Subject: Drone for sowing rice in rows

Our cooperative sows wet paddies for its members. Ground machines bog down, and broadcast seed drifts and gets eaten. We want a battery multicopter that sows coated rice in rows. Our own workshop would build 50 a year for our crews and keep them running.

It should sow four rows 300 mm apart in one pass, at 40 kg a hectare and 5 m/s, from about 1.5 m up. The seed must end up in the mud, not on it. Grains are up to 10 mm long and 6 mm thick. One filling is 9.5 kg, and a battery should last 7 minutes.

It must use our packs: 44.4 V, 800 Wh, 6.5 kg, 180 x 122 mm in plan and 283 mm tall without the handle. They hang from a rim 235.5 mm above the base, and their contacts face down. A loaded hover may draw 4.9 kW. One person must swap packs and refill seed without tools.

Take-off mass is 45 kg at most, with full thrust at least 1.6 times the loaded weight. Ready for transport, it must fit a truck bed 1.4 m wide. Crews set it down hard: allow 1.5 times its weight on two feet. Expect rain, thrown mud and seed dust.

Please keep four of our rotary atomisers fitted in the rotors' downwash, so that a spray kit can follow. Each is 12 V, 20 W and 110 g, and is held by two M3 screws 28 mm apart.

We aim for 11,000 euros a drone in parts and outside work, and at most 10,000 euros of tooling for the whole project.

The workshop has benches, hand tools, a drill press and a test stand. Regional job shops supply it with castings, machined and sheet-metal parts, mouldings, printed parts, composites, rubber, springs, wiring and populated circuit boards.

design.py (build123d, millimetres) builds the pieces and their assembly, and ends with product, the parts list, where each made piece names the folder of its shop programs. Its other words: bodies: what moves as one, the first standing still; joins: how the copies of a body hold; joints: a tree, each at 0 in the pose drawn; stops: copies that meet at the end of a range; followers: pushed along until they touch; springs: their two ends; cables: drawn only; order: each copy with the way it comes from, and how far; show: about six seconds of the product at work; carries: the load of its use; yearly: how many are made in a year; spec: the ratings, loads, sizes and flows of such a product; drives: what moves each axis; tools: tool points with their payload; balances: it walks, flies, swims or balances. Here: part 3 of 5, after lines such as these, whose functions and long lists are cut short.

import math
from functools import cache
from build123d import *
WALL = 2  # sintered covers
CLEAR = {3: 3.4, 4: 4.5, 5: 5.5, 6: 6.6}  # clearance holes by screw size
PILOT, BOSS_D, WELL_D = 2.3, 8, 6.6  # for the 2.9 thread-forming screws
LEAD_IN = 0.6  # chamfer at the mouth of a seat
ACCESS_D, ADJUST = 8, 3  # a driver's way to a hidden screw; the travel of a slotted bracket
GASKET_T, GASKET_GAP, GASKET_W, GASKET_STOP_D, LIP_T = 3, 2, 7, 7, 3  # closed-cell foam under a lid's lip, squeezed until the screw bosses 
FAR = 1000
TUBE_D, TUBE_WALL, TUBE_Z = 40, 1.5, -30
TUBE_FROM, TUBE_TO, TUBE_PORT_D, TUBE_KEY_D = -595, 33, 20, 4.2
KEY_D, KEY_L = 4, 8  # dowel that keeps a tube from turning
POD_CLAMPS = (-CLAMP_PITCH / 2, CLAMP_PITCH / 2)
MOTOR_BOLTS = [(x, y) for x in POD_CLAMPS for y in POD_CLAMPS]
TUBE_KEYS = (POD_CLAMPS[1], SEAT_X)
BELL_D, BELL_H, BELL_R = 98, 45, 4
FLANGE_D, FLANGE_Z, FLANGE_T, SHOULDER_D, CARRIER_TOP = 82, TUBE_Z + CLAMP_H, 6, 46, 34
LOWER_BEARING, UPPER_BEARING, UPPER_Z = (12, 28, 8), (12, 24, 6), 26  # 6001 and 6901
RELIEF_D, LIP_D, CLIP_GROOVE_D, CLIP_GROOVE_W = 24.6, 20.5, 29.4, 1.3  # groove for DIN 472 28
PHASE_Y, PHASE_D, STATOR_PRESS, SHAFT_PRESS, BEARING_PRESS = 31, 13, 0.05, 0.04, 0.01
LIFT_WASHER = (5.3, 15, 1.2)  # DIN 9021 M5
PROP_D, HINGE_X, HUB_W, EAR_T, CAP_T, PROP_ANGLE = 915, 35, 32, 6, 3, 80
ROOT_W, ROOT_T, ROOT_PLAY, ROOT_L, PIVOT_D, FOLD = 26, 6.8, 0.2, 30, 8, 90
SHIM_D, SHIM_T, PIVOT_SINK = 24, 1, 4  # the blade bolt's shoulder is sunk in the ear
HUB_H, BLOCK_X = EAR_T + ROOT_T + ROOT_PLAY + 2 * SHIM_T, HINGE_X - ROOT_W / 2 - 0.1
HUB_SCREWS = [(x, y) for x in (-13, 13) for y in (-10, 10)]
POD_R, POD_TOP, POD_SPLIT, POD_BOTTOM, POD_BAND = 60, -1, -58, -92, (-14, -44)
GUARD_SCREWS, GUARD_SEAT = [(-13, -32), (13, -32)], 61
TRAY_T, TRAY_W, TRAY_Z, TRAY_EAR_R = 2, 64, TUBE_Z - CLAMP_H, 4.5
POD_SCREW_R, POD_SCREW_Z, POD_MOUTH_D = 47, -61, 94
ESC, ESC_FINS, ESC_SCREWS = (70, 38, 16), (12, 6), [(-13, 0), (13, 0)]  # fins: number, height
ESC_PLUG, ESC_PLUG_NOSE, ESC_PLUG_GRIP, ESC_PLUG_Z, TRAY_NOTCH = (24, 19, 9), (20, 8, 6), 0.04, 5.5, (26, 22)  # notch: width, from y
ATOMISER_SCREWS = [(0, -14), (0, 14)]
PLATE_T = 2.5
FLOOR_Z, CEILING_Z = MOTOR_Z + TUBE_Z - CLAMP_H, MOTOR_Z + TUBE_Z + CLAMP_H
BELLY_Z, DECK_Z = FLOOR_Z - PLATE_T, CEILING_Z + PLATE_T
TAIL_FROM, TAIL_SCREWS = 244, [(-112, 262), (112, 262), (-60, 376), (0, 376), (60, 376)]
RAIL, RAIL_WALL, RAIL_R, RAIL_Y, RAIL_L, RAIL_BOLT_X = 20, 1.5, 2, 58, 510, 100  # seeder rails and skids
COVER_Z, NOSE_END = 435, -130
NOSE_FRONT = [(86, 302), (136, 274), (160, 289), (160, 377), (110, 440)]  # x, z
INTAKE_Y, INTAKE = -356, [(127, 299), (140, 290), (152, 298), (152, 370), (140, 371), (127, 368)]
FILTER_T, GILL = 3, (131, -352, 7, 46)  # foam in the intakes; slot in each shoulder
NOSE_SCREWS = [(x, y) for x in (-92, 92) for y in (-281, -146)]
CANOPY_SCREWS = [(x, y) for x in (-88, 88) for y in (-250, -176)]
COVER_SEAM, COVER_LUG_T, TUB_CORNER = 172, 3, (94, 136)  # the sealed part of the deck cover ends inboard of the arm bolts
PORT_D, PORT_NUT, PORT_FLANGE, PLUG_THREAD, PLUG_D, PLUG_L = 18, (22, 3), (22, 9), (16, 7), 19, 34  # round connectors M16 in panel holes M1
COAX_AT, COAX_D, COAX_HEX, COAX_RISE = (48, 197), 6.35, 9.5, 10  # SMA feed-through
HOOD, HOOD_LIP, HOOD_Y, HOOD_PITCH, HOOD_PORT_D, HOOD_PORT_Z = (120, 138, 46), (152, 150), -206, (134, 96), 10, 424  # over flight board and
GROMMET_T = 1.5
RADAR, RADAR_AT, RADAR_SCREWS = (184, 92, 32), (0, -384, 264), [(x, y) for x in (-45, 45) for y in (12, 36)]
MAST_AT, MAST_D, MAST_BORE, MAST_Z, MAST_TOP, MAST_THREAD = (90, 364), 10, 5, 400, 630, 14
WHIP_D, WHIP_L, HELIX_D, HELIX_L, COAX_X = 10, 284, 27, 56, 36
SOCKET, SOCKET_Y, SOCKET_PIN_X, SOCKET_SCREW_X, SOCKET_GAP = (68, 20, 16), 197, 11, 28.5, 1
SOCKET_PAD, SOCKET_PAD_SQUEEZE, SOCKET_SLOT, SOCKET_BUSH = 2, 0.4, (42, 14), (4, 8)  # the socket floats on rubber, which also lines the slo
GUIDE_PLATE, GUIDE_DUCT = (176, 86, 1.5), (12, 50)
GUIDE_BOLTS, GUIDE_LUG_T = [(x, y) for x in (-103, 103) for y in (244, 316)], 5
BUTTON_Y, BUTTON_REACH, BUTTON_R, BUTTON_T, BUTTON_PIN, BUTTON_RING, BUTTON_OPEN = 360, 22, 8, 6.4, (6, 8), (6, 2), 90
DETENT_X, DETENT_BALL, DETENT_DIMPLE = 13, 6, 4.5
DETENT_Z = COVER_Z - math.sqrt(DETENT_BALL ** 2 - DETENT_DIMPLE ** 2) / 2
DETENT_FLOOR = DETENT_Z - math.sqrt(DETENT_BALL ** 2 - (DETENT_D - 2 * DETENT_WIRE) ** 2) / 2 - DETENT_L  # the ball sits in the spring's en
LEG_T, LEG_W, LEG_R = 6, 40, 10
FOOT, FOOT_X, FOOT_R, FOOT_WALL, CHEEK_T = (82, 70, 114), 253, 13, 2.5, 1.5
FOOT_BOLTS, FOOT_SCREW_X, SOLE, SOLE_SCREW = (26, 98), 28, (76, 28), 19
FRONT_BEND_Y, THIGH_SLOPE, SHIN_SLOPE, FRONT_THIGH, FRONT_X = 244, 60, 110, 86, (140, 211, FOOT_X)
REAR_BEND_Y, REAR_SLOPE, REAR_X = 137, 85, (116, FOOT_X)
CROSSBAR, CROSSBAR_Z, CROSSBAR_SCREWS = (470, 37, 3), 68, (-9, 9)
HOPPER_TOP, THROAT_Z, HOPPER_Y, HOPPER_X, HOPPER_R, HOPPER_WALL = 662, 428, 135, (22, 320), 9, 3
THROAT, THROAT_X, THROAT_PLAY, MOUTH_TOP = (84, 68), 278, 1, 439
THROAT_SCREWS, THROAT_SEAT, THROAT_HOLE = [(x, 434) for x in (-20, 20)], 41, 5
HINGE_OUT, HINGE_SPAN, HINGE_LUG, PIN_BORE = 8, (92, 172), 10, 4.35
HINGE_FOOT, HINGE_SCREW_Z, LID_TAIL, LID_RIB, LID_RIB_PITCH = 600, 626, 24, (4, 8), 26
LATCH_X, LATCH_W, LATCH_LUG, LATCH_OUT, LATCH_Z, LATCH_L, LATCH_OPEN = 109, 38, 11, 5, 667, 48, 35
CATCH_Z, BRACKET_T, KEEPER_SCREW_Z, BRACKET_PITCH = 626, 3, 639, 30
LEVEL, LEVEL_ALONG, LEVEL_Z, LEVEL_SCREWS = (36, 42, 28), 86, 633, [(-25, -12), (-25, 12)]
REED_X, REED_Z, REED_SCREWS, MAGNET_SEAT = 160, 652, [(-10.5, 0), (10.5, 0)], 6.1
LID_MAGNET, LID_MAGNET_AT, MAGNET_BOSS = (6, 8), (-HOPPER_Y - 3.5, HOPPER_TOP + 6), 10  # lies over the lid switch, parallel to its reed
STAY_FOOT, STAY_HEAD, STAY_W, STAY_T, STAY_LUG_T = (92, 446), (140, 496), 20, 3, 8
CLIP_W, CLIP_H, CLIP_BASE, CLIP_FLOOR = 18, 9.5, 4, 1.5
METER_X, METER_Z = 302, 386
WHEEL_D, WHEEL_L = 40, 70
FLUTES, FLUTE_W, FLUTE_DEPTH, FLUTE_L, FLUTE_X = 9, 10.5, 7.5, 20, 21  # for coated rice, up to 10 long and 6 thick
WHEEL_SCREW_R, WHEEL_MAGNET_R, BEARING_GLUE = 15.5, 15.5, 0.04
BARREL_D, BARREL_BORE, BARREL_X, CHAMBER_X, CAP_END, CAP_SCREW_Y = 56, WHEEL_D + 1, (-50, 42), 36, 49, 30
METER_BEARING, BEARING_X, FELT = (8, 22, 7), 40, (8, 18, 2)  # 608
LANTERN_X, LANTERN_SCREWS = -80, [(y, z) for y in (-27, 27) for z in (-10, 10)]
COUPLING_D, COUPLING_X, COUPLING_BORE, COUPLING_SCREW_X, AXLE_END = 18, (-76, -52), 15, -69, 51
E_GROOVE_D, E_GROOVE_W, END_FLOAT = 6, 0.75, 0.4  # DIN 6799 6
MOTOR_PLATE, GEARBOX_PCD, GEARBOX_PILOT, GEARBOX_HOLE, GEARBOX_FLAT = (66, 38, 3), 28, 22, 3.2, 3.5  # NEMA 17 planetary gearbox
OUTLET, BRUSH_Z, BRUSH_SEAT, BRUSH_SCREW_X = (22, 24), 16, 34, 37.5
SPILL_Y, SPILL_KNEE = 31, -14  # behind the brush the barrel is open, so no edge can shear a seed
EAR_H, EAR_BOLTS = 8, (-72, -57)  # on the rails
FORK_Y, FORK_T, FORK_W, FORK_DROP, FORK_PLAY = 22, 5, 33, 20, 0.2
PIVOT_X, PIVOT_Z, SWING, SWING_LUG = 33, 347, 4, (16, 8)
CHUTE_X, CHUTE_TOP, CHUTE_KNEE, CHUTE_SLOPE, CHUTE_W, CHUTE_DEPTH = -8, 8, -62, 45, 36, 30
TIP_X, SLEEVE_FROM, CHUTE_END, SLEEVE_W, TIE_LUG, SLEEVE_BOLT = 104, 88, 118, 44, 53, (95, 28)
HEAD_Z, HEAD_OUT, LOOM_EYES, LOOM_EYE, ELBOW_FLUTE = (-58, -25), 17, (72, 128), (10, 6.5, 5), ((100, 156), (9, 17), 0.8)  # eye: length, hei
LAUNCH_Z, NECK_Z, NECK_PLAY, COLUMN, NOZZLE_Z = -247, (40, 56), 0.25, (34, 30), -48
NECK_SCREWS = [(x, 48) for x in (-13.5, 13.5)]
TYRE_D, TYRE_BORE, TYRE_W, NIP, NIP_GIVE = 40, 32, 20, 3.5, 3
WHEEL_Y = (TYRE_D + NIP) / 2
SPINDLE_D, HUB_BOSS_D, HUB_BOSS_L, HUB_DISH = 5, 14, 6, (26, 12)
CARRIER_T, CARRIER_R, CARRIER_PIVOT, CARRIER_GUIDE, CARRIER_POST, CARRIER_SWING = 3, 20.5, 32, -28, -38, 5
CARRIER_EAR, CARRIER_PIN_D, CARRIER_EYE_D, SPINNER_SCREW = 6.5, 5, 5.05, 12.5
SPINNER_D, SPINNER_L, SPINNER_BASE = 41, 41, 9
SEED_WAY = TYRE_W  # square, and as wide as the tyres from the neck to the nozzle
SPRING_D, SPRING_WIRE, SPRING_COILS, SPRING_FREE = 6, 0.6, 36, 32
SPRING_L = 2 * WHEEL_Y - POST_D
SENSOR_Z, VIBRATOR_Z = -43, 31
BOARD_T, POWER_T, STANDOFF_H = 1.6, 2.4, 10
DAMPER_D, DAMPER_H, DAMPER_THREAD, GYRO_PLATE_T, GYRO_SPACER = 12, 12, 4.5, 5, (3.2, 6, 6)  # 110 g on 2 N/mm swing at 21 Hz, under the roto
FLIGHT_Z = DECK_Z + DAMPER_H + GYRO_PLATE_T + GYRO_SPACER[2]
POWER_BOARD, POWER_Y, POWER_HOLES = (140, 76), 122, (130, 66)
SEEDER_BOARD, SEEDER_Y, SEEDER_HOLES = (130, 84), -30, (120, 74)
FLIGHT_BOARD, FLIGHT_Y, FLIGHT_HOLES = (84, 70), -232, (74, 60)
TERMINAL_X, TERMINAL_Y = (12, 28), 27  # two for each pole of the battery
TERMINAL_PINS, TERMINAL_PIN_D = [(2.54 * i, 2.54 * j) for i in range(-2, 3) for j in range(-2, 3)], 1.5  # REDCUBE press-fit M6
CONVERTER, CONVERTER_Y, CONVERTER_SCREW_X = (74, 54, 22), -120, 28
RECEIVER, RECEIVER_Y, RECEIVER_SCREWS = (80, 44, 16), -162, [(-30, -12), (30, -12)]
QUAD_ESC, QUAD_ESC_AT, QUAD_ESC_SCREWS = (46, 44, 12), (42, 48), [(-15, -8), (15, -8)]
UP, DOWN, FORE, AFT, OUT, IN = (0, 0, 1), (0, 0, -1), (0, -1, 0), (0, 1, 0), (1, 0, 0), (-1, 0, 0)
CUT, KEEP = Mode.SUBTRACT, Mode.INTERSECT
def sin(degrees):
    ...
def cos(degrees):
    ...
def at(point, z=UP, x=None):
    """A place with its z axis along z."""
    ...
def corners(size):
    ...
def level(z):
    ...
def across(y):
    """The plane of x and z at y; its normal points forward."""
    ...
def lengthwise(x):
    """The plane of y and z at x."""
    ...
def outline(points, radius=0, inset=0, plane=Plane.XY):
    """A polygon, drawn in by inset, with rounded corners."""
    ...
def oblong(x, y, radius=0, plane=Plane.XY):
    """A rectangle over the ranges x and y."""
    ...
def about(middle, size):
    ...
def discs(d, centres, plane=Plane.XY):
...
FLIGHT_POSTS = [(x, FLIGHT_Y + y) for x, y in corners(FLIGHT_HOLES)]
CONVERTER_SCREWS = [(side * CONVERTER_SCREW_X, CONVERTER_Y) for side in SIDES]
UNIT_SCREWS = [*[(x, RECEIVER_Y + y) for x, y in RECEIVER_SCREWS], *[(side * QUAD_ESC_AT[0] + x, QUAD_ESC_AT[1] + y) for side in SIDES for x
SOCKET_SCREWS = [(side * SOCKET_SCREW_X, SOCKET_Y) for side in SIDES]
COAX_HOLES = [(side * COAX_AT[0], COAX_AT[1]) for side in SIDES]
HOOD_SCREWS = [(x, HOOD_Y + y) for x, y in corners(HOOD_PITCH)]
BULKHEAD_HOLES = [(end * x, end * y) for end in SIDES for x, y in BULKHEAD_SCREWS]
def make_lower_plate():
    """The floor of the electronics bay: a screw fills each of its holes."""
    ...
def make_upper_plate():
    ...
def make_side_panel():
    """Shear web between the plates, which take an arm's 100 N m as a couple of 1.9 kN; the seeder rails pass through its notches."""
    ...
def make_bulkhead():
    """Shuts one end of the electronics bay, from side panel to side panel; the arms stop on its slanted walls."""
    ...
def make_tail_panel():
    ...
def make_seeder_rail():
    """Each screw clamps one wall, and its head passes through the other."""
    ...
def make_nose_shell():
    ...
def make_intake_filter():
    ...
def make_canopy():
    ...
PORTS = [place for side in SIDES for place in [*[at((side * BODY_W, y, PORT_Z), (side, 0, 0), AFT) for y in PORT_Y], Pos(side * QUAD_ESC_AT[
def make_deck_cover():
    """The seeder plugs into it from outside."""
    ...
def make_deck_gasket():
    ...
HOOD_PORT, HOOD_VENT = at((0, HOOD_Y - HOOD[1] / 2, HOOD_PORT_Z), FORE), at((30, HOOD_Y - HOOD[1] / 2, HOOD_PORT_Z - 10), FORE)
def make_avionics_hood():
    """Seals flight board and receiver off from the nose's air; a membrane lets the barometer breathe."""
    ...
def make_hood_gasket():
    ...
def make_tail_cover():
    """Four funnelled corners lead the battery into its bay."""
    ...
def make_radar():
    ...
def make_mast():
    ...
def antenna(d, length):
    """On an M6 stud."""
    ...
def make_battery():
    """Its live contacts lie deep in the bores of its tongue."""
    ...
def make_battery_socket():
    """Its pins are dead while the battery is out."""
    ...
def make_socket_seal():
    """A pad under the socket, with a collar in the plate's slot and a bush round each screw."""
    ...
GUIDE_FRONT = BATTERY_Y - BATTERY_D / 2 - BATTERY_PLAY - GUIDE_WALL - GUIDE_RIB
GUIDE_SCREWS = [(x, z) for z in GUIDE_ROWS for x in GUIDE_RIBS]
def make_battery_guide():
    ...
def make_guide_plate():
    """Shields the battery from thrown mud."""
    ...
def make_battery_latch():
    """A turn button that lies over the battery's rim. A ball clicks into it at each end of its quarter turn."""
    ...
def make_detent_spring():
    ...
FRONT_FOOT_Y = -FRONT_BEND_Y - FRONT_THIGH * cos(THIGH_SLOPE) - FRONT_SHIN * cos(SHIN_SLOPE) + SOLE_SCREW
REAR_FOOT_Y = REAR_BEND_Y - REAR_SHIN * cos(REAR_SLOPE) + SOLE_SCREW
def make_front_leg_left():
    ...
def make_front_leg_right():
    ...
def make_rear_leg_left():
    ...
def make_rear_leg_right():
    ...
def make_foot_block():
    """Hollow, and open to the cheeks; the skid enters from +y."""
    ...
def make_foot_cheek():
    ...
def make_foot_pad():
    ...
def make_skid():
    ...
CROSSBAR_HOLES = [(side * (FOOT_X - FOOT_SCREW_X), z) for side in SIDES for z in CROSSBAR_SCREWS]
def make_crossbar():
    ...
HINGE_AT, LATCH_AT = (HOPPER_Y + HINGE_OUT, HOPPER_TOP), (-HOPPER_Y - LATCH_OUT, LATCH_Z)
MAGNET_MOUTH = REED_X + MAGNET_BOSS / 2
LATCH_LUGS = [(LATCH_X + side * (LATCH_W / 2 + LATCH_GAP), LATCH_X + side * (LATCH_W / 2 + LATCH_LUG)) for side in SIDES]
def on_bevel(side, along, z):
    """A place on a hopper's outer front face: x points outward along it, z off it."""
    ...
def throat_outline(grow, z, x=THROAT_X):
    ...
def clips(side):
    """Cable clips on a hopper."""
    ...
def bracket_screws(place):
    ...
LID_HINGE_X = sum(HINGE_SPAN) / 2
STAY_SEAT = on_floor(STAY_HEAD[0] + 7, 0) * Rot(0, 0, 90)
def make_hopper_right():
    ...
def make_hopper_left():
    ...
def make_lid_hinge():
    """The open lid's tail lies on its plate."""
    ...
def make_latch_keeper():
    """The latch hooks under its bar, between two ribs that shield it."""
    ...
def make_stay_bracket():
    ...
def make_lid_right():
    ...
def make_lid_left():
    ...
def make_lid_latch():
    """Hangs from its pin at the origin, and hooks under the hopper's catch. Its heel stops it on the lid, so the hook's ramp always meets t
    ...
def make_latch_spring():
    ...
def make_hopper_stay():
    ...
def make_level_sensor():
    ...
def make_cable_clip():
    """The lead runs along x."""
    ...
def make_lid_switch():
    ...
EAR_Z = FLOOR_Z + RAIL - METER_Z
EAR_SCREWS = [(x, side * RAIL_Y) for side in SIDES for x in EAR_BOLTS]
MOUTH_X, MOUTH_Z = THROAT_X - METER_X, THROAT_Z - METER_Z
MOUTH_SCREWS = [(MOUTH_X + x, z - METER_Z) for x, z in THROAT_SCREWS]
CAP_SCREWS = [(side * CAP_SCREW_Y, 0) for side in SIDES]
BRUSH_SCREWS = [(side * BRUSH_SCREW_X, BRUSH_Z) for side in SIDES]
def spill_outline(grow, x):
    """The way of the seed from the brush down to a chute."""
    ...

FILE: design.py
def make_meter_housing():
    """The top of the wheel runs toward the brush, at +y."""
    pivot_z = PIVOT_Z - METER_Z
    travel = SWING_LUG[1] + 2 * SWING_LUG[0] * sin(SWING)
    with BuildPart() as part:
        posts(BARREL_D, [(0, 0)], lengthwise(BARREL_X[0]), BARREL_X[1] - BARREL_X[0])
        for grow, mode in ((3, Mode.ADD), (0, CUT)):  # the funnel from the hopper's throat to the wheel
            loft([throat_outline(grow - HOPPER_WALL, MOUTH_Z, MOUTH_X),
                  oblong((-46 - grow, 34 + grow), about(0, 44 + 2 * grow), 4 + grow, level(26)),
                  oblong(about(0, 66 + 2 * grow), (-16 - grow, 22 + grow), 2 + grow, level(11))], ruled=True, mode=mode)
            if grow:
                extrude(throat_outline(THROAT_PLAY + 3, MOUTH_Z - 4, MOUTH_X), MOUTH_TOP - THROAT_Z + 4, dir=UP)
                posts(BOSS_D + 1, MOUTH_SCREWS, across(THROAT_SEAT), 2 * THROAT_SEAT)
                block(about(0, 2 * BARREL_X[1]), (0, BRUSH_SEAT), about(BRUSH_Z, 12))
                extrude(spill_outline(BRUSH_SEAT - SPILL_Y, 0), BARREL_X[1], both=True)
        posts(BOSS_D + 1, CAP_SCREWS, lengthwise(BARREL_X[1]), -10)
        for side in SIDES:
            block((LANTERN_X, BARREL_X[0] + 4), (side * 23, side * 31), (EAR_Z, 15))  # lantern that carries the motor
            block((LANTERN_X, BARREL_X[0]), (side * 23, side * (RAIL_Y + 7)), (EAR_Z, EAR_Z + EAR_H), 3)
            extrude(outline([(side * 30, EAR_Z), (side * (RAIL_Y - 5), EAR_Z + EAR_H), (side * 30, 15)], plane=lengthwise(sum(EAR_BOLTS) / 2)), 2, both=True)
            for end in SIDES:  # forks for the chutes, each with a notch that limits the swing
                x, y = end * PIVOT_X, (side * FORK_Y, side * (FORK_Y + FORK_T))
                block(about(x, FORK_W), y, (pivot_z - FORK_DROP, pivot_z + FORK_DROP))
                block((end * (PIVOT_X - FORK_W / 2), end * BARREL_X[1]), y, (pivot_z, 0))
                block(about(x, travel), (y[0], side * (FORK_Y + 2.5)), (pivot_z - FORK_DROP, pivot_z - SWING_LUG[0] + SWING_LUG[1] / 2 + 1), mode=CUT)
        posts(5.2, [(end * PIVOT_X, pivot_z) for end in SIDES], across(FAR / 2), FAR, CUT)
        seat(BARREL_BORE, lengthwise(BARREL_X[1]), BARREL_X[1] + CHAMBER_X)
        posts(FELT[1], [(0, 0)], lengthwise(-CHAMBER_X), -FELT[2], CUT)
        posts(14, [(0, 0)], lengthwise(0), BARREL_X[0], CUT)
        seat(METER_BEARING[1] + BEARING_GLUE, -lengthwise(BARREL_X[0]), -BARREL_X[0] - BEARING_X)
        for end in SIDES:
            extrude(spill_outline(0, end * FLUTE_X), OUTLET[0] / 2, both=True, mode=CUT)
        block(about(0, WHEEL_L - 3), (0, FAR), about(BRUSH_Z, 3.6), mode=CUT)
        posts(PILOT, BRUSH_SCREWS, across(BRUSH_SEAT), 9, CUT)
        posts(PILOT, CAP_SCREWS, lengthwise(BARREL_X[1]), -8, CUT)
        posts(PILOT, LANTERN_SCREWS, lengthwise(LANTERN_X), 12, CUT)
        posts(CLEAR[4], EAR_SCREWS, level(EAR_Z), EAR_H, CUT)
        loft([throat_outline(THROAT_PLAY + flare, z, MOUTH_X) for z, flare in ((MOUTH_Z, 0), (MOUTH_TOP - METER_Z - 2, 0), (MOUTH_TOP - METER_Z, 1.5))], ruled=True, mode=CUT)
        posts(5, MOUTH_SCREWS, across(THROAT_SEAT), 2 * THROAT_SEAT, CUT)  # heat-set inserts M4, whose screws pin the hopper
    return part.part


def make_meter_cap():
    with BuildPart() as part:
        spun([(CHAMBER_X, 0), (CHAMBER_X, BARREL_BORE / 2 - 1), (CHAMBER_X + 1, BARREL_BORE / 2 - 0.2), (BARREL_X[1], BARREL_BORE / 2 - 0.2), (BARREL_X[1], BARREL_D / 2),
              (BARREL_X[1] + 3, BARREL_D / 2), (BARREL_X[1] + 3, 14), (CAP_END, 14), (CAP_END, 0)], Axis.X)
        posts(BOSS_D + 1, CAP_SCREWS, lengthwise(BARREL_X[1]), 3)
        posts(FELT[1], [(0, 0)], lengthwise(CHAMBER_X), FELT[2], CUT)
        posts(14, [(0, 0)], lengthwise(0), FAR, CUT)
        seat(METER_BEARING[1] + BEARING_GLUE, lengthwise(CAP_END), CAP_END - BEARING_X)
        posts(CLEAR[3], CAP_SCREWS, lengthwise(0), FAR, CUT)
        posts(5.1, [(0, WHEEL_MAGNET_R)], lengthwise(0), FAR, CUT)  # the stall sensor
    return part.part


def make_meter_wheel():
    """A ring of round-bottomed flutes feeds each chute. Each flute winds on by one pitch, so the flow is even."""
    pitch, floor = 360 / FLUTES, WHEEL_D / 2 - FLUTE_DEPTH + FLUTE_W / 2
    with BuildPart() as flute:
        for share in (-0.5, 0, 0.5):
            with BuildSketch(level(share * FLUTE_L) * Rot(0, 0, share * pitch)):
                SlotCenterPoint((floor + 1, 0), (floor, 0), FLUTE_W)
        loft()
    with BuildPart() as part:
        Cylinder(WHEEL_D / 2, WHEEL_L)
        chamfer(part.edges().filter_by(GeomType.CIRCLE), LEAD_IN)
        with Locations(*[(0, 0, side * FLUTE_X) for side in SIDES]):
            with PolarLocations(0, FLUTES):
                add(flute.part, mode=CUT)
        seat(METER_BEARING[0] + 0.35, -level(-WHEEL_L / 2), WHEEL_L)
        posts(4.2, [(0, 0)], lengthwise(-WHEEL_D / 2), WHEEL_D, CUT)  # the cross screw drives it on both sides of the shaft
        posts(7.5, [(0, 0)], lengthwise(WHEEL_SCREW_R), WHEEL_D, CUT)
        posts(MAGNET_SEAT, [(WHEEL_MAGNET_R, 0)], level(WHEEL_L / 2), -3, CUT)  # magnet for the stall sensor
    return part.part


AXLE_R, BEARING_END = METER_BEARING[0] / 2, BEARING_X + METER_BEARING[2]
E_GROOVE_X = BEARING_END + END_FLOAT
METER_SHAFT = [(AXLE_R - 0.5, AXLE_END), (AXLE_R, AXLE_END - 0.5), (AXLE_R, -BEARING_END), (6, -BEARING_END), (6, COUPLING_X[1]), (COUPLING_D / 2 - 0.5, COUPLING_X[1]),
               (COUPLING_D / 2, COUPLING_X[1] - 0.5), (COUPLING_D / 2, COUPLING_X[0])]


def make_meter_shaft():
    """Along z; its socket takes the gearbox's shaft, and its cross thread the wheel's screw."""
    with BuildPart() as part:
        spun([(0, AXLE_END), *METER_SHAFT, (0, COUPLING_X[0])])
        spun([(E_GROOVE_D / 2, E_GROOVE_X), (COUPLING_D, E_GROOVE_X), (COUPLING_D, E_GROOVE_X + E_GROOVE_W), (E_GROOVE_D / 2, E_GROOVE_X + E_GROOVE_W)], mode=CUT)
        posts(2 * AXLE_R, [(0, 0)], level(COUPLING_X[0]), COUPLING_BORE, CUT)
        posts(4, [(0, 0)], lengthwise(-AXLE_R), 2 * AXLE_R, CUT)
        posts(4, [(0, COUPLING_SCREW_X)], lengthwise(0), -FAR, CUT)
    return part.part


def make_felt_seal():
    return ring(*FELT)


GEARBOX_SCREWS = [(GEARBOX_PCD / 2 * cos(t), GEARBOX_PCD / 2 * sin(t)) for t in range(45, 360, 90)]


def make_motor_plate():
    with BuildPart() as part:
        block(about(0, MOTOR_PLATE[0]), about(0, MOTOR_PLATE[1]), (0, MOTOR_PLATE[2]), 4)
        posts(GEARBOX_PILOT + 0.2, [(0, 0)], level(0), MOTOR_PLATE[2], CUT)
        posts(GEARBOX_HOLE, GEARBOX_SCREWS, level(0), MOTOR_PLATE[2], CUT)
        posts(CLEAR[3], LANTERN_SCREWS, level(0), MOTOR_PLATE[2], CUT)
    return part.part


STEPPER_END = -66


def make_meter_motor():
    """NEMA 17 stepper behind a planetary gearbox, whose face is z = 0."""
    with BuildPart() as part:
        posts(36, [(0, 0)], level(0), -28)
        posts(GEARBOX_PILOT, [(0, 0)], level(0), 2)
        with BuildSketch(level(STEPPER_END)) as stack:
            Rectangle(42.3, 42.3)
            chamfer(stack.vertices(), 4)
        extrude(amount=38)
        posts(3, GEARBOX_SCREWS, level(0), -8, CUT)
        posts(2 * AXLE_R + 0.1, [(0, 0)], level(2), -18, CUT)
    return part.part


def make_meter_motor_shaft():
    with BuildPart() as part:
        posts(2 * AXLE_R - 0.03, [(0, 0)], level(-16), 36)
        block((GEARBOX_FLAT, FAR), about(0, FAR), (6, FAR), mode=CUT)
    return part.part


def make_brush():
    tip = math.sqrt((WHEEL_D / 2) ** 2 - (BRUSH_Z - 1.5) ** 2) + 0.2
    with BuildPart() as part:
        block(about(0, WHEEL_L - 4), (tip, BRUSH_SEAT), about(BRUSH_Z, 3))
        block(about(0, 2 * BARREL_X[1]), (BRUSH_SEAT, BRUSH_SEAT + 3), about(BRUSH_Z, 10))
        posts(CLEAR[3], BRUSH_SCREWS, across(BRUSH_SEAT), -3, CUT)
    return part.part


# ================================================================ chutes and launchers
SLOPE = at((CHUTE_X, 0, CHUTE_KNEE), FORE, (cos(CHUTE_SLOPE), 0, -sin(CHUTE_SLOPE)))  # x runs down the slope, y off its back
ELBOW_Z = CHUTE_KNEE - (TIP_X - CHUTE_X) * sin(CHUTE_SLOPE) / cos(CHUTE_SLOPE)


def on_slope(along, off=0):
    return spot(SLOPE, (along, off, 0))[::2]


def duct(points, width, radius):
    """The outline, in x and z, of a duct along a line with one bend."""
    a, b, c = (Vector(*p) for p in points)
    first, last = (Vector(-v.Y, v.X).normalized() * (width / 2) for v in (b - a, c - b))
    mitre = (first + last) / (1 + first.normalized().dot(last.normalized()))
    with BuildSketch() as sketch:
        Polygon(a + first, b + mitre, c + last, c - last, b - mitre, a - first, align=None)
        fillet([sketch.vertices().sort_by_distance(b + mitre * side)[0] for side in SIDES], radius)
    return Plane.XZ * sketch.sketch


def loom_eye(along, width):
    """A lug for a cable tie under a duct of that width."""
    length, height, thickness = LOOM_EYE
    extrude(SLOPE * oblong(about(along, length), (-width / 2 - height, 1 - width / 2), 1), thickness / 2, both=True)
    extrude(SLOPE * oblong(about(along, length - 5), (-width / 2 - height + 2, -width / 2 - 2)), thickness / 2, both=True, mode=CUT)


def make_chute():
    line = [(CHUTE_X, CHUTE_TOP), (CHUTE_X, CHUTE_KNEE), on_slope(CHUTE_END)]
    with BuildPart() as part:
        extrude(duct(line, CHUTE_W, 12), CHUTE_DEPTH / 2, both=True)
        with BuildSketch(Plane.XZ):  # a cheek fills the fork, and carries pivot and stop lug
            SlotCenterPoint((0, -SWING_LUG[0] / 2), (0, 0), 16)
        extrude(amount=FORK_Y - FORK_PLAY, both=True)
        chamfer([edge for edge in part.edges() if abs(edge.center().Y) > FORK_Y - 1], LEAD_IN)
        posts(SWING_LUG[1], [(0, -SWING_LUG[0])], across(FORK_Y + 2), 2 * FORK_Y + 4)
        for along in (TIE_LUG, SLEEVE_BOLT[0]):
            extrude(SLOPE * oblong(about(along, 12), (0, SLEEVE_BOLT[1] + 5), 4), 4, both=True)
            extrude(SLOPE * discs(CLEAR[4], [(along, SLEEVE_BOLT[1])]), 4, both=True, mode=CUT)
        for along in (TIE_LUG - 20, TIE_LUG):  # stiffening collars
            extrude(SLOPE * oblong(about(along, 9), about(0, CHUTE_W + 7), 2), CHUTE_DEPTH / 2 + 2.5, both=True)
        extrude(oblong((CHUTE_X - CHUTE_W / 2 + 1, HEAD_OUT), HEAD_Z, 3, Plane.XZ), CHUTE_DEPTH / 2 + 1, both=True)  # the collar under the fork
        loom_eye(LOOM_EYES[0], CHUTE_W)
        extrude(duct(line, CHUTE_W - 2 * WALL, 12), CHUTE_DEPTH / 2 - WALL, both=True, mode=CUT)
        for side in SIDES:  # heat-set inserts M5
            posts(6, [(0, 0)], across(side * (FORK_Y - FORK_PLAY)), side * 8, CUT)
        posts(5.2, [(0, 0)], across(FORK_Y), 2 * FORK_Y, CUT)
    return part.part


def make_chute_elbow():
    foot, seat, half = LAUNCH_Z + NECK_Z[0], LAUNCH_Z + NECK_Z[1], CHUTE_DEPTH / 2 + NECK_PLAY
    with BuildPart() as part:
        extrude(duct([on_slope(SLEEVE_FROM), (TIP_X, ELBOW_Z), (TIP_X, seat - 2)], SLEEVE_W, 16), half + WALL, both=True)
        block(about(TIP_X, COLUMN[0] + 7), about(0, 2 * (half + WALL)), (foot, seat))
        extrude(SLOPE * oblong((SLEEVE_FROM, SLEEVE_BOLT[0] + 7), (0, SLEEVE_BOLT[1] + 6), 4), 9, both=True)
        loom_eye(LOOM_EYES[1], SLEEVE_W)
        for side in SIDES:  # a flute in each cheek
            extrude(SLOPE * oblong(*ELBOW_FLUTE[:2], 3, level(side * (half + WALL))), ELBOW_FLUTE[2], both=True, mode=CUT)
        extrude(SLOPE * oblong((0, SLEEVE_BOLT[0] + 7), (0, FAR)), 4, both=True, mode=CUT)
        extrude(SLOPE * discs(CLEAR[4], [SLEEVE_BOLT]), 9, both=True, mode=CUT)
        extrude(SLOPE * oblong((0, CHUTE_END + 0.3), about(0, CHUTE_W + 0.4)), half, both=True, mode=CUT)
        extrude(duct([on_slope(SLEEVE_FROM), (TIP_X, ELBOW_Z), (TIP_X, seat + 7)], CHUTE_W - 2 * WALL, 4), CHUTE_DEPTH / 2 - WALL, both=True, mode=CUT)
        loft([oblong(about(TIP_X, CHUTE_W - 2 * WALL), about(0, CHUTE_DEPTH - 2 * WALL), plane=level(seat + 7)), oblong(about(TIP_X, SEED_WAY), about(0, SEED_WAY), plane=level(seat))], mode=CUT)
        block(about(TIP_X, COLUMN[0] + 2 * NECK_PLAY), about(0, COLUMN[1] + 2 * NECK_PLAY), (foot, seat), mode=CUT)
        posts(CLEAR[3], [(TIP_X + x, LAUNCH_Z + z) for x, z in NECK_SCREWS], across(FAR / 2), FAR, CUT)
    return part.part


CARRIER_PINS = [(side * WHEEL_Y, z) for side in SIDES for z in (CARRIER_PIVOT, CARRIER_GUIDE)]


def make_launcher_housing():
    """The seed falls straight onto the two tyres, which span its way and draw it through; there is no throat for it to bridge."""
    face, back, r, nozzle = -COLUMN[0] / 2, TYRE_W / 2 + 1.5, TYRE_D / 2 + 1, SEED_WAY + 2 * WALL
    with BuildPart() as part:
        block(about(0, COLUMN[0]), about(0, COLUMN[1]), (NECK_Z[0] - 3, NECK_Z[1]), 1)
        chamfer(part.edges().group_by(Axis.Z)[-1], LEAD_IN)
        with BuildSketch(lengthwise(face)):
            SlotCenterToCenter(2 * (WHEEL_Y + NIP_GIVE), 2 * (r + WALL))
            for y, z in CARRIER_PINS:
                SlotCenterPoint((y, z / 2), (y, z), 11)
        extrude(amount=back + WALL - face)
        block(about(0, COLUMN[0]), about(0, nozzle), (SENSOR_Z + 8, NECK_Z[0]), 3)
        block(about(0, nozzle), about(0, nozzle), (NOZZLE_Z, SENSOR_Z + 10), 2)
        with BuildSketch(lengthwise(face)):
            with Locations(*[(side * (WHEEL_Y + NIP_GIVE / 2), 0) for side in SIDES]):
                SlotCenterToCenter(NIP_GIVE, 2 * r)
        extrude(amount=back - face, mode=CUT)
        loft([oblong(about(0, size), about(0, size), plane=level(z)) for z, size in ((NOZZLE_Z, SEED_WAY), (NECK_Z[1] - 3, SEED_WAY), (NECK_Z[1], SEED_WAY + 2))], ruled=True, mode=CUT)
        posts(5, CARRIER_PINS, lengthwise(face), 6, CUT)  # heat-set inserts M4
        posts(4.2, CARRIER_PINS, lengthwise(face), 9, CUT)
        for side in SIDES:
            posts(PILOT, NECK_SCREWS, across(side * COLUMN[1] / 2), side * 9, CUT)
        block(about(0, SEED_WAY - 4), about(0, nozzle), about(SENSOR_Z, 2), mode=CUT)  # the seed sensor's curtain of light
        posts(10.2, [(0, VIBRATOR_Z)], lengthwise(face), 2, CUT)
    return part.part


def make_wheel_carrier():
    """Swings toward +x about its upper ear; the arc slot limits the swing."""
    arm, play = CARRIER_PIVOT - CARRIER_GUIDE, 0.4
    short = math.degrees(play / arm)
    with BuildPart() as part:
        with BuildSketch() as sketch:
            Circle(CARRIER_R)
            SlotCenterPoint((0, (CARRIER_PIVOT + CARRIER_POST) / 2), (0, CARRIER_PIVOT), 2 * CARRIER_EAR)
            with Locations((-arm * sin(CARRIER_SWING) / 2, CARRIER_GUIDE)):
                Circle(CARRIER_EAR + 2)
            SlotArc(Edge.make_circle(arm, Plane((0, CARRIER_PIVOT, 0)), 270 - CARRIER_SWING + short, 270 - short), CARRIER_PIN_D + 2 * play, mode=CUT)
        extrude(amount=CARRIER_T)
        posts(CARRIER_EYE_D, [(0, CARRIER_PIVOT)], level(0), CARRIER_T, CUT)
        posts(SPINDLE_D + 4, [(0, 0)], level(0), CARRIER_T, CUT)
        posts(CLEAR[3], [(0, side * SPINNER_SCREW) for side in SIDES], level(0), CARRIER_T, CUT)
        posts(3, [(0, CARRIER_POST)], level(0), CARRIER_T, CUT)
    return part.part


def make_launch_stator():
    """Base and wound core of the outrunner; its face is z = 0."""
    with BuildPart() as part:
        spun([(SPINDLE_D / 2 + 0.05, 0), (SPINNER_D / 2 - 1, 0), (SPINNER_D / 2, -1), (SPINNER_D / 2, -SPINNER_BASE), (17, -SPINNER_BASE), (17, 8 - SPINNER_L), (SPINDLE_D / 2 + 0.05, 8 - SPINNER_L)])
        posts(3, [(0, side * SPINNER_SCREW) for side in SIDES], level(0), -7, CUT)
    return part.part


def make_launch_rotor():
    """Bell and shaft of the outrunner."""
    tip = CARRIER_T + COLUMN[0] / 2 + TYRE_W / 2 - HUB_DISH[1]
    with BuildPart() as part:
        spun([(0, tip), (SPINDLE_D / 2 - 0.01, tip), (SPINDLE_D / 2 - 0.01, 8 - SPINNER_L), (5, 8 - SPINNER_L), (5, 5 - SPINNER_L), (17.5, 5 - SPINNER_L), (17.5, -SPINNER_BASE - 0.6),
              (SPINNER_D / 2, -SPINNER_BASE - 0.6), (SPINNER_D / 2, 3 - SPINNER_L), (SPINNER_D / 2 - 3, -SPINNER_L), (0, -SPINNER_L)])
        block(about(0, FAR), (SPINDLE_D / 2 - 0.4, FAR), (tip - 14, tip), mode=CUT)  # flat for the set screw
    return part.part


LAUNCH_HUB = [(HUB_BOSS_D / 2 - 0.5, -TYRE_W / 2 - HUB_BOSS_L), (HUB_BOSS_D / 2, 0.5 - TYRE_W / 2 - HUB_BOSS_L), (HUB_BOSS_D / 2, -TYRE_W / 2), (TYRE_BORE / 2 - 0.5, -TYRE_W / 2),
              (TYRE_BORE / 2, 0.5 - TYRE_W / 2), (TYRE_BORE / 2, TYRE_W / 2)]
HUB_SCREW_Z = -(TYRE_W + HUB_BOSS_L) / 2


def make_launch_hub():
    with BuildPart() as part:
        spun([(0, LAUNCH_HUB[0][1]), *LAUNCH_HUB, (0, TYRE_W / 2)])
        posts(HUB_DISH[0], [(0, 0)], level(TYRE_W / 2), -HUB_DISH[1], CUT)
        Hole(SPINDLE_D / 2)
        posts(3, [(0, HUB_SCREW_Z)], across(0), -FAR, CUT)
    return part.part


def make_launch_tyre():
    return ring(TYRE_BORE + 0.05, TYRE_D, TYRE_W)


def make_carrier_spring():
    return ring(SPRING_D - 2 * SPRING_WIRE, SPRING_D, SPRING_L)


def make_seed_sensor():
    """A fork with a curtain of infrared light, across the nozzle."""
    half = SEED_WAY / 2 + WALL
    with BuildPart() as part:
        block((-half - 3, SEED_WAY / 2), about(0, 2 * half + 8), about(SENSOR_Z, 7), 1.5)
        block((-half, half), about(0, 2 * half + 0.1), about(SENSOR_Z, 7), mode=CUT)
    return part.part


# ================================================================ boards
def board(size, holes, thickness=BOARD_T):
    with BuildPart() as part:
        block(about(0, size[0]), about(0, size[1]), (0, thickness), 4)
        posts(3.2, corners(holes), level(0), thickness, CUT)
    return part.part


def make_power_board():
    with BuildPart() as part:
        add(board(POWER_BOARD, POWER_HOLES, POWER_T))
        posts(TERMINAL_PIN_D, [(pole * x + u, TERMINAL_Y + v) for pole in SIDES for x in TERMINAL_X for u, v in TERMINAL_PINS], level(0), POWER_T, CUT)
    return part.part


def make_flight_board():
    return board(FLIGHT_BOARD, FLIGHT_HOLES)


def make_seeder_board():
    return board(SEEDER_BOARD, SEEDER_HOLES)


def make_gyro_plate():
    """Weights the flight board on its dampers."""
    with BuildPart() as part:
        block(about(0, FLIGHT_BOARD[0]), about(0, FLIGHT_BOARD[1]), (0, GYRO_PLATE_T), 4)
        posts(CLEAR[3], corners(FLIGHT_HOLES), level(0), GYRO_PLATE_T, CUT)
    return part.part


def make_damper():
    """Waisted bobbin of silicone gel, with a blind M3 thread in each end."""
    r = DAMPER_D / 2
    with BuildPart() as part:
        spun([(0, 0), (r, 0), (r, 2), (r - 2, DAMPER_H / 2), (r, DAMPER_H - 2), (r, DAMPER_H), (0, DAMPER_H)])
        posts(3, [(0, 0)], level(0), DAMPER_THREAD, CUT)
        posts(3, [(0, 0)], level(DAMPER_H), -DAMPER_THREAD, CUT)
    return part.part


# ================================================================ assembly
def on(units, places, piece):
    """Copies of a piece at the same places on each unit."""
    return [unit * place * piece for unit in units for place in places]


def upright(centres, z):
    return [Pos(x, y, z) for x, y in centres]


def inverted(centres, z):
    return [at((x, y, z), DOWN) for x, y in centres]


HERE = [Location()]
FEET = [Pos(side * FOOT_X, y, 0) * Rot(0, 0, turn) for side in SIDES for y, turn in ((FRONT_FOOT_Y, 0), (REAR_FOOT_Y, 180))]
CHEEK_X = FOOT[0] / 2 + CHEEK_T
FOOT_TOPS = [(side * FOOT_SCREW_X, 0) for side in SIDES]

THROAT_PINS = [at((x, side * THROAT_SEAT, z), (0, side, 0)) for side in SIDES for x, z in MOUTH_SCREWS]
ALONG_AXLE = at((0, 0, 0), OUT, UP)
GEARBOX = at((LANTERN_X - MOTOR_PLATE[2], 0, 0), OUT, AFT)
SPINNER, LAUNCH_WHEEL = Pos(0, 0, -CARRIER_T), Pos(0, 0, COLUMN[0] / 2)
MASTS = [Pos(side * MAST_AT[0], MAST_AT[1], 0) for side in SIDES]
LEVELS = [on_bevel(side, LEVEL_ALONG, LEVEL_Z) for side in SIDES]
REEDS = [at((side * REED_X, -HOPPER_Y, REED_Z), FORE, OUT) for side in SIDES]
HALVES = [Rot(0, 0, 180), Location()]
BRACKETS = [place for side, half in zip(SIDES, HALVES) for seat_place in (at((side * LID_HINGE_X, HOPPER_Y, HINGE_SCREW_Z), AFT, OUT), at((side * LATCH_X, -HOPPER_Y, KEEPER_SCREW_Z), FORE, OUT), half * STAY_SEAT)
            for place in bracket_screws(seat_place)]
FITTINGS = [place for k, side in enumerate(SIDES) for place in [*[LEVELS[k] * Pos(x, y) for x, y in LEVEL_SCREWS], *[REEDS[k] * Pos(x, y) for x, y in REED_SCREWS], *clips(side)]]
CROSSBAR_Y = REAR_FOOT_Y - FOOT[1] / 2
PIVOTS = [at((0, side * (FORK_Y + FORK_T), 0), (0, side, 0)) for side in SIDES]
ESC_SOCKETS = [Rot(0, 0, turn) * Pos(0, ESC[1] / 2, TRAY_Z - TRAY_T - ESC_PLUG_Z) for turn in (180, 0)]
PLUG_SEAT = Pos(0, 0, PORT_FLANGE[1])
LEG_Z, HUB_TOP = BELLY_Z - LEG_T, BELL_H + HUB_H + CAP_T

if __name__ == "__main__":
    nut, tapping_9, tapping_13, tapping_16 = hex_nut(4, 7, 3.2, 1.8), tapping_screw(9.5), tapping_screw(13), tapping_screw(16)
    m3x6, m3x8, m3x10, m4x10, m5x12 = button_screw(3, 6), button_screw(3, 8), button_screw(3, 10), cap_screw(4, 10), button_screw(5, 12)
    m4x16, clinch_m4, socket, round_plug = cap_screw(4, 16), clinch_nut(4), panel_socket(), cable_plug()
    insert_m4, insert_m5 = insert(4, 6), insert(5, 8)
    assembly = Compound(children=[
        # landing gear and frame
        Pos(0, 0, FLOOR_Z - PLATE_T) * make_lower_plate(),  # Lower plate-1
        Pos(0, 0, CEILING_Z) * make_upper_plate(),  # Upper plate-1
        Pos(0, -FRONT_BEND_Y, LEG_Z) * Rot(0, 0, 180) * make_front_leg_left(),  # Front leg left-1
        Pos(0, -FRONT_BEND_Y, LEG_Z) * Rot(0, 0, 180) * make_front_leg_right(),  # Front leg right-1
        Pos(0, REAR_BEND_Y, LEG_Z) * Rot(0, 0, 180) * make_rear_leg_left(),  # Rear leg left-1
        Pos(0, REAR_BEND_Y, LEG_Z) * Rot(0, 0, 180) * make_rear_leg_right(),  # Rear leg right-1
        *on(FEET, HERE, make_foot_block()),  # Foot block
        *on(FEET, [at((x, 0, 0), OUT, AFT) for x in (-CHEEK_X, FOOT[0] / 2)], make_foot_cheek()),  # Foot cheek
        *on(FEET, HERE, make_foot_pad()),  # Foot pad
        *on(FEET, [at((CHEEK_X, 0, z), OUT) for z in FOOT_BOLTS], cap_screw(4, 90)),  # Foot bolt
        *on(FEET, [at((-CHEEK_X, 0, z), IN) for z in FOOT_BOLTS], nut),  # Foot nut
        *on(FEET, upright(FOOT_TOPS, FOOT[2]), insert_m5),  # Foot insert
        *on(FEET, upright(FOOT_TOPS, FOOT[2] + LEG_T), m5x12),  # Foot screw
        *on(HERE, [at((side * FOOT_X, (FRONT_FOOT_Y + REAR_FOOT_Y) / 2, FOOT_BOLTS[0]), OUT, AFT) for side in SIDES], make_skid()),  # Skid
        at((0, CROSSBAR_Y, CROSSBAR_Z), FORE, OUT) * make_crossbar(),  # Crossbar-1
        *on(HERE, [at((x, CROSSBAR_Y - CROSSBAR[2], CROSSBAR_Z + z), FORE) for x, z in CROSSBAR_HOLES], tapping_13),  # Crossbar screw
        *on(HERE, [Pos(0, 0, FLOOR_Z) * Rot(0, 0, turn) for turn in (180, 0)], make_side_panel()),  # Side panel
        Pos(0, 0, FLOOR_Z) * make_tail_panel(),  # Tail panel-1
        *on([Pos(0, 0, FLOOR_Z)], HALVES, make_bulkhead()),  # Bulkhead
        *on(HERE, inverted(PANEL_HOLES + TAIL_SCREWS + BULKHEAD_HOLES, BELLY_Z), tapping_13),  # Panel screw
        *on(HERE, [Pos(0, side * RAIL_Y, FLOOR_Z + RAIL / 2) for side in SIDES], make_seeder_rail()),  # Seeder rail
        *on(HERE, upright(RAIL_BOLTS, FLOOR_Z + RAIL_WALL), m4x10),  # Rail bolt
        *on(HERE, inverted(RAIL_BOLTS, BELLY_Z), nut),  # Rail nut
        *on(HERE, upright(RAIL_BOLTS, FLOOR_Z + RAIL), grommet(0, ACCESS_D, RAIL_WALL)),  # Rail plug
        *on(SEATS, HERE, make_arm_seat()),  # Arm seat
        *on(HERE, inverted(ROOT_KEYS, BELLY_Z), m4x10),  # Arm key screw
        *on(HERE, upright(ROOT_BOLTS, DECK_Z), cap_screw(4, 70)),  # Arm bolt
        *on(HERE, inverted(ROOT_BOLTS, LEG_Z), nut),  # Arm nut
        # arms and pods
        *on(ARMS, [Pos(0, 0, TUBE_Z)], make_arm_tube()),  # Arm tube
        *on(ARMS, [at((x, 0, TUBE_Z), OUT, half) for half in (AFT, FORE) for x in POD_CLAMPS], make_tube_clamp()),  # Tube clamp
        *on(ARMS, [Pos(TUBE_KEYS[0], 0, TRAY_Z)], dowel(KEY_D, KEY_L)),  # Tube dowel
        *on(ARMS, [at((TUBE_FROM, 0, TUBE_Z), OUT, AFT)], make_arm_grommet()),  # Arm grommet
        *on(ARMS, HERE, make_pod_shell()),  # Pod shell
        *on(ARMS, [Rot(0, 0, turn) for turn in (0, 180)], make_pod_lens()),  # Pod lens
        *on(ARMS, HERE, make_pod_bowl()),  # Pod bowl
        *on(ARMS, HERE, make_pod_guard()),  # Pod guard
        *on(ARMS, [at((GUARD_SEAT + 3, y, z), OUT) for y, z in GUARD_SCREWS], tapping_13),  # Guard screw
        *on(ARMS, [Pos(0, 0, TRAY_Z - TRAY_T)], make_pod_tray()),  # Pod tray
        *on(ARMS, upright(ESC_SCREWS, TRAY_Z), clinch_nut(3)),  # Tray nut
        *on(ARMS, [at((0, -TUBE_D / 2 - 2, TUBE_Z), AFT)], ring(TUBE_PORT_D - 2 * GROMMET_T, TUBE_PORT_D, 8)),  # Port sleeve
        *on(ARMS, inverted(MOTOR_BOLTS, TRAY_Z - TRAY_T), cap_screw(4, 60)),  # Motor bolt
        *on(ARMS, inverted(POD_SCREWS, POD_SCREW_Z), tapping_16),  # Pod screw
        *on(ARMS, [Pos(0, 0, TRAY_Z - TRAY_T)], make_rotor_controller()),  # Rotor controller
        *on(ARMS, inverted(ESC_SCREWS, TRAY_Z - TRAY_T - ESC[2]), button_screw(3, 20)),  # Controller screw
        *on(ARMS, ESC_SOCKETS[:1], controller_plug()),  # Supply plug
        *on(ARMS, ESC_SOCKETS[1:], controller_plug()),  # Phase plug
        *on(ARMS, HERE, make_atomiser()),  # Atomiser
        *on(ARMS, HERE, make_atomiser_disc()),  # Atomiser disc
        *on(ARMS, upright(ATOMISER_SCREWS, POD_BOTTOM + 1.5 * WALL), m3x8),  # Atomiser screw
        # rotor motors and propellers
        *on(ARMS, HERE, make_stator_carrier()),  # Stator carrier
        *on(ARMS, HERE, make_stator()),  # Stator
        *on(ARMS, [Pos(0, PHASE_Y, FLANGE_Z - 4)], ring(PHASE_D - 2, PHASE_D, FLANGE_T + 4)),  # Lead sleeve
        *on(ARMS, HERE, outer_ring(*LOWER_BEARING)),  # Lift bearing outer
        *on(ARMS, HERE, inner_ring(*LOWER_BEARING)),  # Lift bearing inner
        *on(ARMS, [Pos(0, 0, UPPER_Z)], outer_ring(*UPPER_BEARING)),  # Top bearing outer
        *on(ARMS, [Pos(0, 0, UPPER_Z)], inner_ring(*UPPER_BEARING)),  # Top bearing inner
        *on(ARMS, [Pos(0, 0, LOWER_BEARING[2])], make_bearing_spacer()),  # Bearing spacer
        *on(ARMS, [Pos(0, 0, -1.2)], open_ring(24, CLIP_GROOVE_D, 1.2, 7)),  # Bearing circlip
        *on(ARMS, [Pos(0, 0, -LIFT_WASHER[2])], ring(*LIFT_WASHER)),  # Lift washer
        *on(ARMS, inverted([(0, 0)], -LIFT_WASHER[2]), m5x12),  # Lift screw
        *on(ROTORS, HERE, make_motor_bell()),  # Motor bell
        *on(ROTORS, HERE, make_magnet_ring()),  # Magnet ring
        *on(ROTORS, HERE, make_rotor_shaft()),  # Rotor shaft
        *on(ROTORS, [Pos(0, 0, BELL_H)], make_prop_hub()),  # Prop hub
        *on(ROTORS, [Pos(0, 0, BELL_H + HUB_H)], make_hub_cap()),  # Hub cap
        *on(ROTORS, upright(HUB_SCREWS, HUB_TOP), cap_screw(4, 25)),  # Hub screw
        *on(ROTORS, upright(HINGES, HUB_TOP), shoulder_screw(PIVOT_D, HUB_H - EAR_T + CAP_T + PIVOT_SINK, 6, 11, 13, 5.5)),  # Blade bolt
        *on(ROTORS, inverted(HINGES, BELL_H), hex_nut(6, 10, 5.2, 1.8)),  # Blade nut
        *on(ROTORS, [blade * Pos(0, 0, z) for blade in BLADES for z in (-SHIM_T, ROOT_T + ROOT_PLAY)], make_blade_washer()),  # Blade washer
        *on([rotor for rotor, spin in zip(ROTORS, SPIN) if spin < 0], BLADES, make_blade_cw()),  # Blade CW
        *on([rotor for rotor, spin in zip(ROTORS, SPIN) if spin > 0], BLADES, make_blade_ccw()),  # Blade CCW
        # covers
        Location() * make_nose_shell(),  # Nose shell-1
        *on(HERE, [at((0, INTAKE_Y - FILTER_T, 0), AFT, IN), at((0, INTAKE_Y, 0), FORE, OUT)], make_intake_filter()),  # Intake filter
        *on(HERE, inverted(NOSE_SCREWS, CEILING_Z), clinch_m4),  # Nose nut
        *on(HERE, upright(NOSE_SCREWS, DECK_Z + COVER_LUG_T), m4x10),  # Nose screw
        Location() * make_canopy(),  # Canopy-1
        *on(HERE, upright(CANOPY_SCREWS, COVER_Z + COVER_LUG_T), tapping_13),  # Canopy screw
        Location() * make_deck_cover(),  # Deck cover-1
        Pos(0, 0, DECK_Z) * make_deck_gasket(),  # Deck gasket-1
        *on(PORTS[0::3], HERE, socket),  # Meter socket
        *on(PORTS[1::3], HERE, socket),  # Hopper socket
        *on(PORTS[2::3], HERE, socket),  # Launcher socket
        *on(PORTS, inverted([(0, 0)], -WALL), hex_nut(PORT_D, *PORT_NUT)),  # Socket nut
        *on(PORTS[0::3], [PLUG_SEAT], round_plug),  # Meter plug
        *on(PORTS[1::3], [PLUG_SEAT], round_plug),  # Hopper plug
        *on(PORTS[2::3], [PLUG_SEAT], round_plug),  # Launcher plug
        Location() * make_avionics_hood(),  # Avionics hood-1
        Pos(0, 0, DECK_Z) * make_hood_gasket(),  # Hood gasket-1
        HOOD_PORT * grommet(3, HOOD_PORT_D, WALL),  # Hood grommet-1
        HOOD_VENT * dowel(12, 1),  # Hood vent-1
        *on(HERE, inverted(HOOD_SCREWS, CEILING_Z), clinch_m4),  # Hood nut
        *on(HERE, upright(HOOD_SCREWS, DECK_Z + GASKET_GAP + LIP_T), button_screw(4, 12)),  # Hood screw
        *on(HERE, upright(COAX_HOLES, DECK_Z), coax_socket()),  # Coax socket
        *on(HERE, inverted(COAX_HOLES, CEILING_Z), hex_nut(COAX_D, COAX_HEX, 2)),  # Coax nut
        Location() * make_tail_cover(),  # Tail cover-1
        *on(HERE, upright(PANEL_HOLES + TAIL_SCREWS, DECK_Z + COVER_LUG_T + GASKET_GAP), tapping_16),  # Cover screw
        Pos(RADAR_AT) * make_radar(),  # Radar-1
        *on([Pos(*RADAR_AT[:2])], upright(RADAR_SCREWS, NOSE_FRONT[0][1] + WALL), m3x8),  # Radar screw
        *on(MASTS, [Pos(0, 0, MAST_Z)], make_mast()),  # Mast
        MASTS[0] * Pos(0, 0, MAST_TOP) * antenna(WHIP_D, WHIP_L),  # Rod antenna-1
        MASTS[1] * Pos(0, 0, MAST_TOP) * antenna(HELIX_D, HELIX_L),  # Satellite antenna-1
        # battery and electronics
        Location() * make_battery(),  # Battery-1
        Pos(0, SOCKET_Y, DECK_Z + SOCKET_PAD) * make_battery_socket(),  # Battery socket-1
        Pos(0, SOCKET_Y, DECK_Z) * make_socket_seal(),  # Socket seal-1
        *on(HERE, inverted(SOCKET_SCREWS, CEILING_Z), shoulder_screw(SOCKET_BUSH[0], PLATE_T + SOCKET_PAD, 3, 5, 11, 2)),  # Socket screw
        Location() * make_battery_guide(),  # Battery guide-1
        *on(HERE, upright(GUIDE_BOLTS, FLOOR_Z), m4x16),  # Guide bolt
        *on(HERE, inverted(GUIDE_BOLTS, BELLY_Z - GUIDE_LUG_T), nut),  # Guide nut
        at((0, GUIDE_FRONT, 0), FORE, OUT) * make_guide_plate(),  # Guide plate-1
        *on(HERE, [at((x, GUIDE_FRONT - GUIDE_PLATE[2], z), FORE) for x, z in GUIDE_SCREWS], tapping_9),  # Guide screw
        Pos(0, BUTTON_Y, COVER_Z) * make_battery_latch(),  # Battery latch-1
        Pos(0, BUTTON_Y, COVER_Z) * insert_m5,  # Latch insert-1
        Pos(0, BUTTON_Y, COVER_Z + (BUTTON_T + BUTTON_PIN[1]) / 2) * o_ring(*BUTTON_RING),  # Button ring-1
        Pos(0, BUTTON_Y, COVER_Z + BUTTON_PIN[1]) * shoulder_screw(*BUTTON_PIN, 5, 9.5, 10, 4.5),  # Latch screw-1
        Pos(DETENT_X, BUTTON_Y, DETENT_Z) * ball(DETENT_BALL),  # Detent ball-1
        Pos(DETENT_X, BUTTON_Y, DETENT_FLOOR) * make_detent_spring(),  # Detent spring-1
        Pos(0, POWER_Y, BELLY_Z + STANDOFF_H) * make_power_board(),  # Power board-1
        Pos(0, SEEDER_Y, CEILING_Z + STANDOFF_H) * make_seeder_board(),  # Seeder board-1
        Pos(0, FLIGHT_Y, FLIGHT_Z) * make_flight_board(),  # Flight board-1
        Pos(0, FLIGHT_Y, DECK_Z + DAMPER_H) * make_gyro_plate(),  # Gyro plate-1
        *on(HERE, upright(FLIGHT_POSTS, FLIGHT_Z - GYRO_SPACER[2]), ring(*GYRO_SPACER)),  # Gyro spacer
        *on(HERE, upright(POWER_POSTS, BELLY_Z) + upright(SEEDER_POSTS, CEILING_Z), ring(3, STANDOFF_D, STANDOFF_H)),  # Standoff
        *on(HERE, upright(FLIGHT_POSTS, DECK_Z), make_damper()),  # Damper
        *on(HERE, upright(POWER_POSTS, BELLY_Z + STANDOFF_H + POWER_T) + upright(SEEDER_POSTS, CEILING_Z + STANDOFF_H + BOARD_T), m3x6),  # Board screw
        *on(HERE, inverted(FLIGHT_POSTS, CEILING_Z), m3x6),  # Damper screw
        *on(HERE, upright(FLIGHT_POSTS, FLIGHT_Z + BOARD_T), button_screw(3, 16)),  # Flight board screw
        Pos(0, CONVERTER_Y, FLOOR_Z) * module(CONVERTER, 5, [(side * CONVERTER_SCREW_X, 0) for side in SIDES]),  # Converter-1
        Pos(0, RECEIVER_Y, DECK_Z) * module(RECEIVER, 4, RECEIVER_SCREWS),  # Receiver-1
        *on(HERE, [Pos(side * QUAD_ESC_AT[0], QUAD_ESC_AT[1], DECK_Z) for side in SIDES], module(QUAD_ESC, 4, QUAD_ESC_SCREWS)),  # Launch controller
        *on(HERE, inverted(CONVERTER_SCREWS, BELLY_Z) + inverted(UNIT_SCREWS, CEILING_Z), m3x8),  # Unit screw
        # hoppers
        Location() * make_hopper_left(),  # Hopper left-1
        Location() * make_hopper_right(),  # Hopper right-1
        Location() * make_lid_left(),  # Lid left-1
        Location() * make_lid_right(),  # Lid right-1
        *on(HERE, [at((side * HINGE_SPAN[0], *HINGE_AT), (-side, 0, 0)) for side in SIDES], cap_screw(4, 90)),  # Lid pin
        *on(HERE, [at((side * HINGE_SPAN[1], *HINGE_AT), (side, 0, 0)) for side in SIDES], nut),  # Lid nut
        *on(HERE, [Pos(side * LATCH_X, *LATCH_AT) for side in SIDES], make_lid_latch()),  # Lid latch
        *on(HERE, [at((side * LATCH_LUGS[0][1], *LATCH_AT), (-side, 0, 0)) for side in SIDES], cap_screw(4, 70)),  # Latch pin
        *on(HERE, [at((side * LATCH_LUGS[1][1], *LATCH_AT), (side, 0, 0)) for side in SIDES], nut),  # Latch nut
        *on(HERE, [Pos(side * LATCH_X, *LATCH_AT) for side in SIDES], make_latch_spring()),  # Latch spring
        *on(HERE, [at((side * MAGNET_MOUTH, *LID_MAGNET_AT), (-side, 0, 0)) for side in SIDES], dowel(*LID_MAGNET)),  # Lid magnet
        *on(REEDS, HERE, make_lid_switch()),  # Lid switch
        *on(REEDS, upright(REED_SCREWS, CLIP_FLOOR), m3x10),  # Switch screw
        *on(LEVELS, HERE, make_level_sensor()),  # Level sensor
        *on(LEVELS, upright(LEVEL_SCREWS, 3), m3x10),  # Level screw
        *on(HERE, clips(-1) + clips(1), make_cable_clip()),  # Cable clip
        *on(clips(-1) + clips(1), [Pos(0, 0, CLIP_FLOOR)], m3x10),  # Clip screw
        *on(FITTINGS, inverted([(0, 0)], -HOPPER_WALL), hex_nut(3, 5.5, 2.4, 1.6)),  # Fitting nut
        *on(HERE, [Pos(side * LID_HINGE_X, 0) for side in SIDES], make_lid_hinge()),  # Lid hinge
        *on(HERE, [Pos(side * LATCH_X, 0) for side in SIDES], make_latch_keeper()),  # Latch keeper
        *on(HALVES, [STAY_SEAT], make_stay_bracket()),  # Stay bracket
        *on(BRACKETS, [Pos(0, 0, BRACKET_T)], button_screw(4, 12)),  # Bracket screw
        *on(BRACKETS, inverted([(0, 0)], -HOPPER_WALL), nut),  # Bracket nut
        *on(HALVES, [at(((STAY_FOOT[0] + STAY_HEAD[0]) / 2, STAY_T / 2, (STAY_FOOT[1] + STAY_HEAD[1]) / 2), FORE, (STAY_HEAD[0] - STAY_FOOT[0], 0, STAY_HEAD[1] - STAY_FOOT[1]))], make_hopper_stay()),  # Hopper stay
        *on(HALVES, [at((x, -STAY_T / 2, z), FORE) for x, z in (STAY_FOOT, STAY_HEAD)], cap_screw(4, 20)),  # Stay bolt
        *on(HALVES, [at((x, STAY_T / 2 + STAY_LUG_T, z), AFT) for x, z in (STAY_FOOT, STAY_HEAD)], nut),  # Stay nut
        *on(METERS, THROAT_PINS, insert_m4),  # Throat insert
        *on(METERS, THROAT_PINS, m4x10),  # Throat screw
        # meters
        *on(METERS, HERE, make_meter_housing()),  # Meter housing
        *on(METERS, HERE, make_meter_cap()),  # Meter cap
        *on(METERS, [at((BARREL_X[1] + 3, y, z), OUT) for y, z in CAP_SCREWS], tapping_9),  # Cap screw
        *on(METERS, [ALONG_AXLE], make_meter_wheel()),  # Meter wheel
        *on(METERS, [ALONG_AXLE], make_meter_shaft()),  # Meter shaft
        *on(METERS, [Pos(0, 0, WHEEL_SCREW_R)], cap_screw(4, 30)),  # Wheel screw
        *on(METERS, [at((COUPLING_SCREW_X, 0, -GEARBOX_FLAT - 6), DOWN)], set_screw(4, 6)),  # Socket set screw
        *on(METERS, [at((side * BEARING_X, 0, 0), (side, 0, 0)) for side in SIDES], outer_ring(*METER_BEARING)),  # Meter bearing outer
        *on(METERS, [at((side * BEARING_X, 0, 0), (side, 0, 0)) for side in SIDES], inner_ring(*METER_BEARING)),  # Meter bearing inner
        *on(METERS, [at((side * CHAMBER_X, 0, 0), (side, 0, 0)) for side in SIDES], make_felt_seal()),  # Felt seal
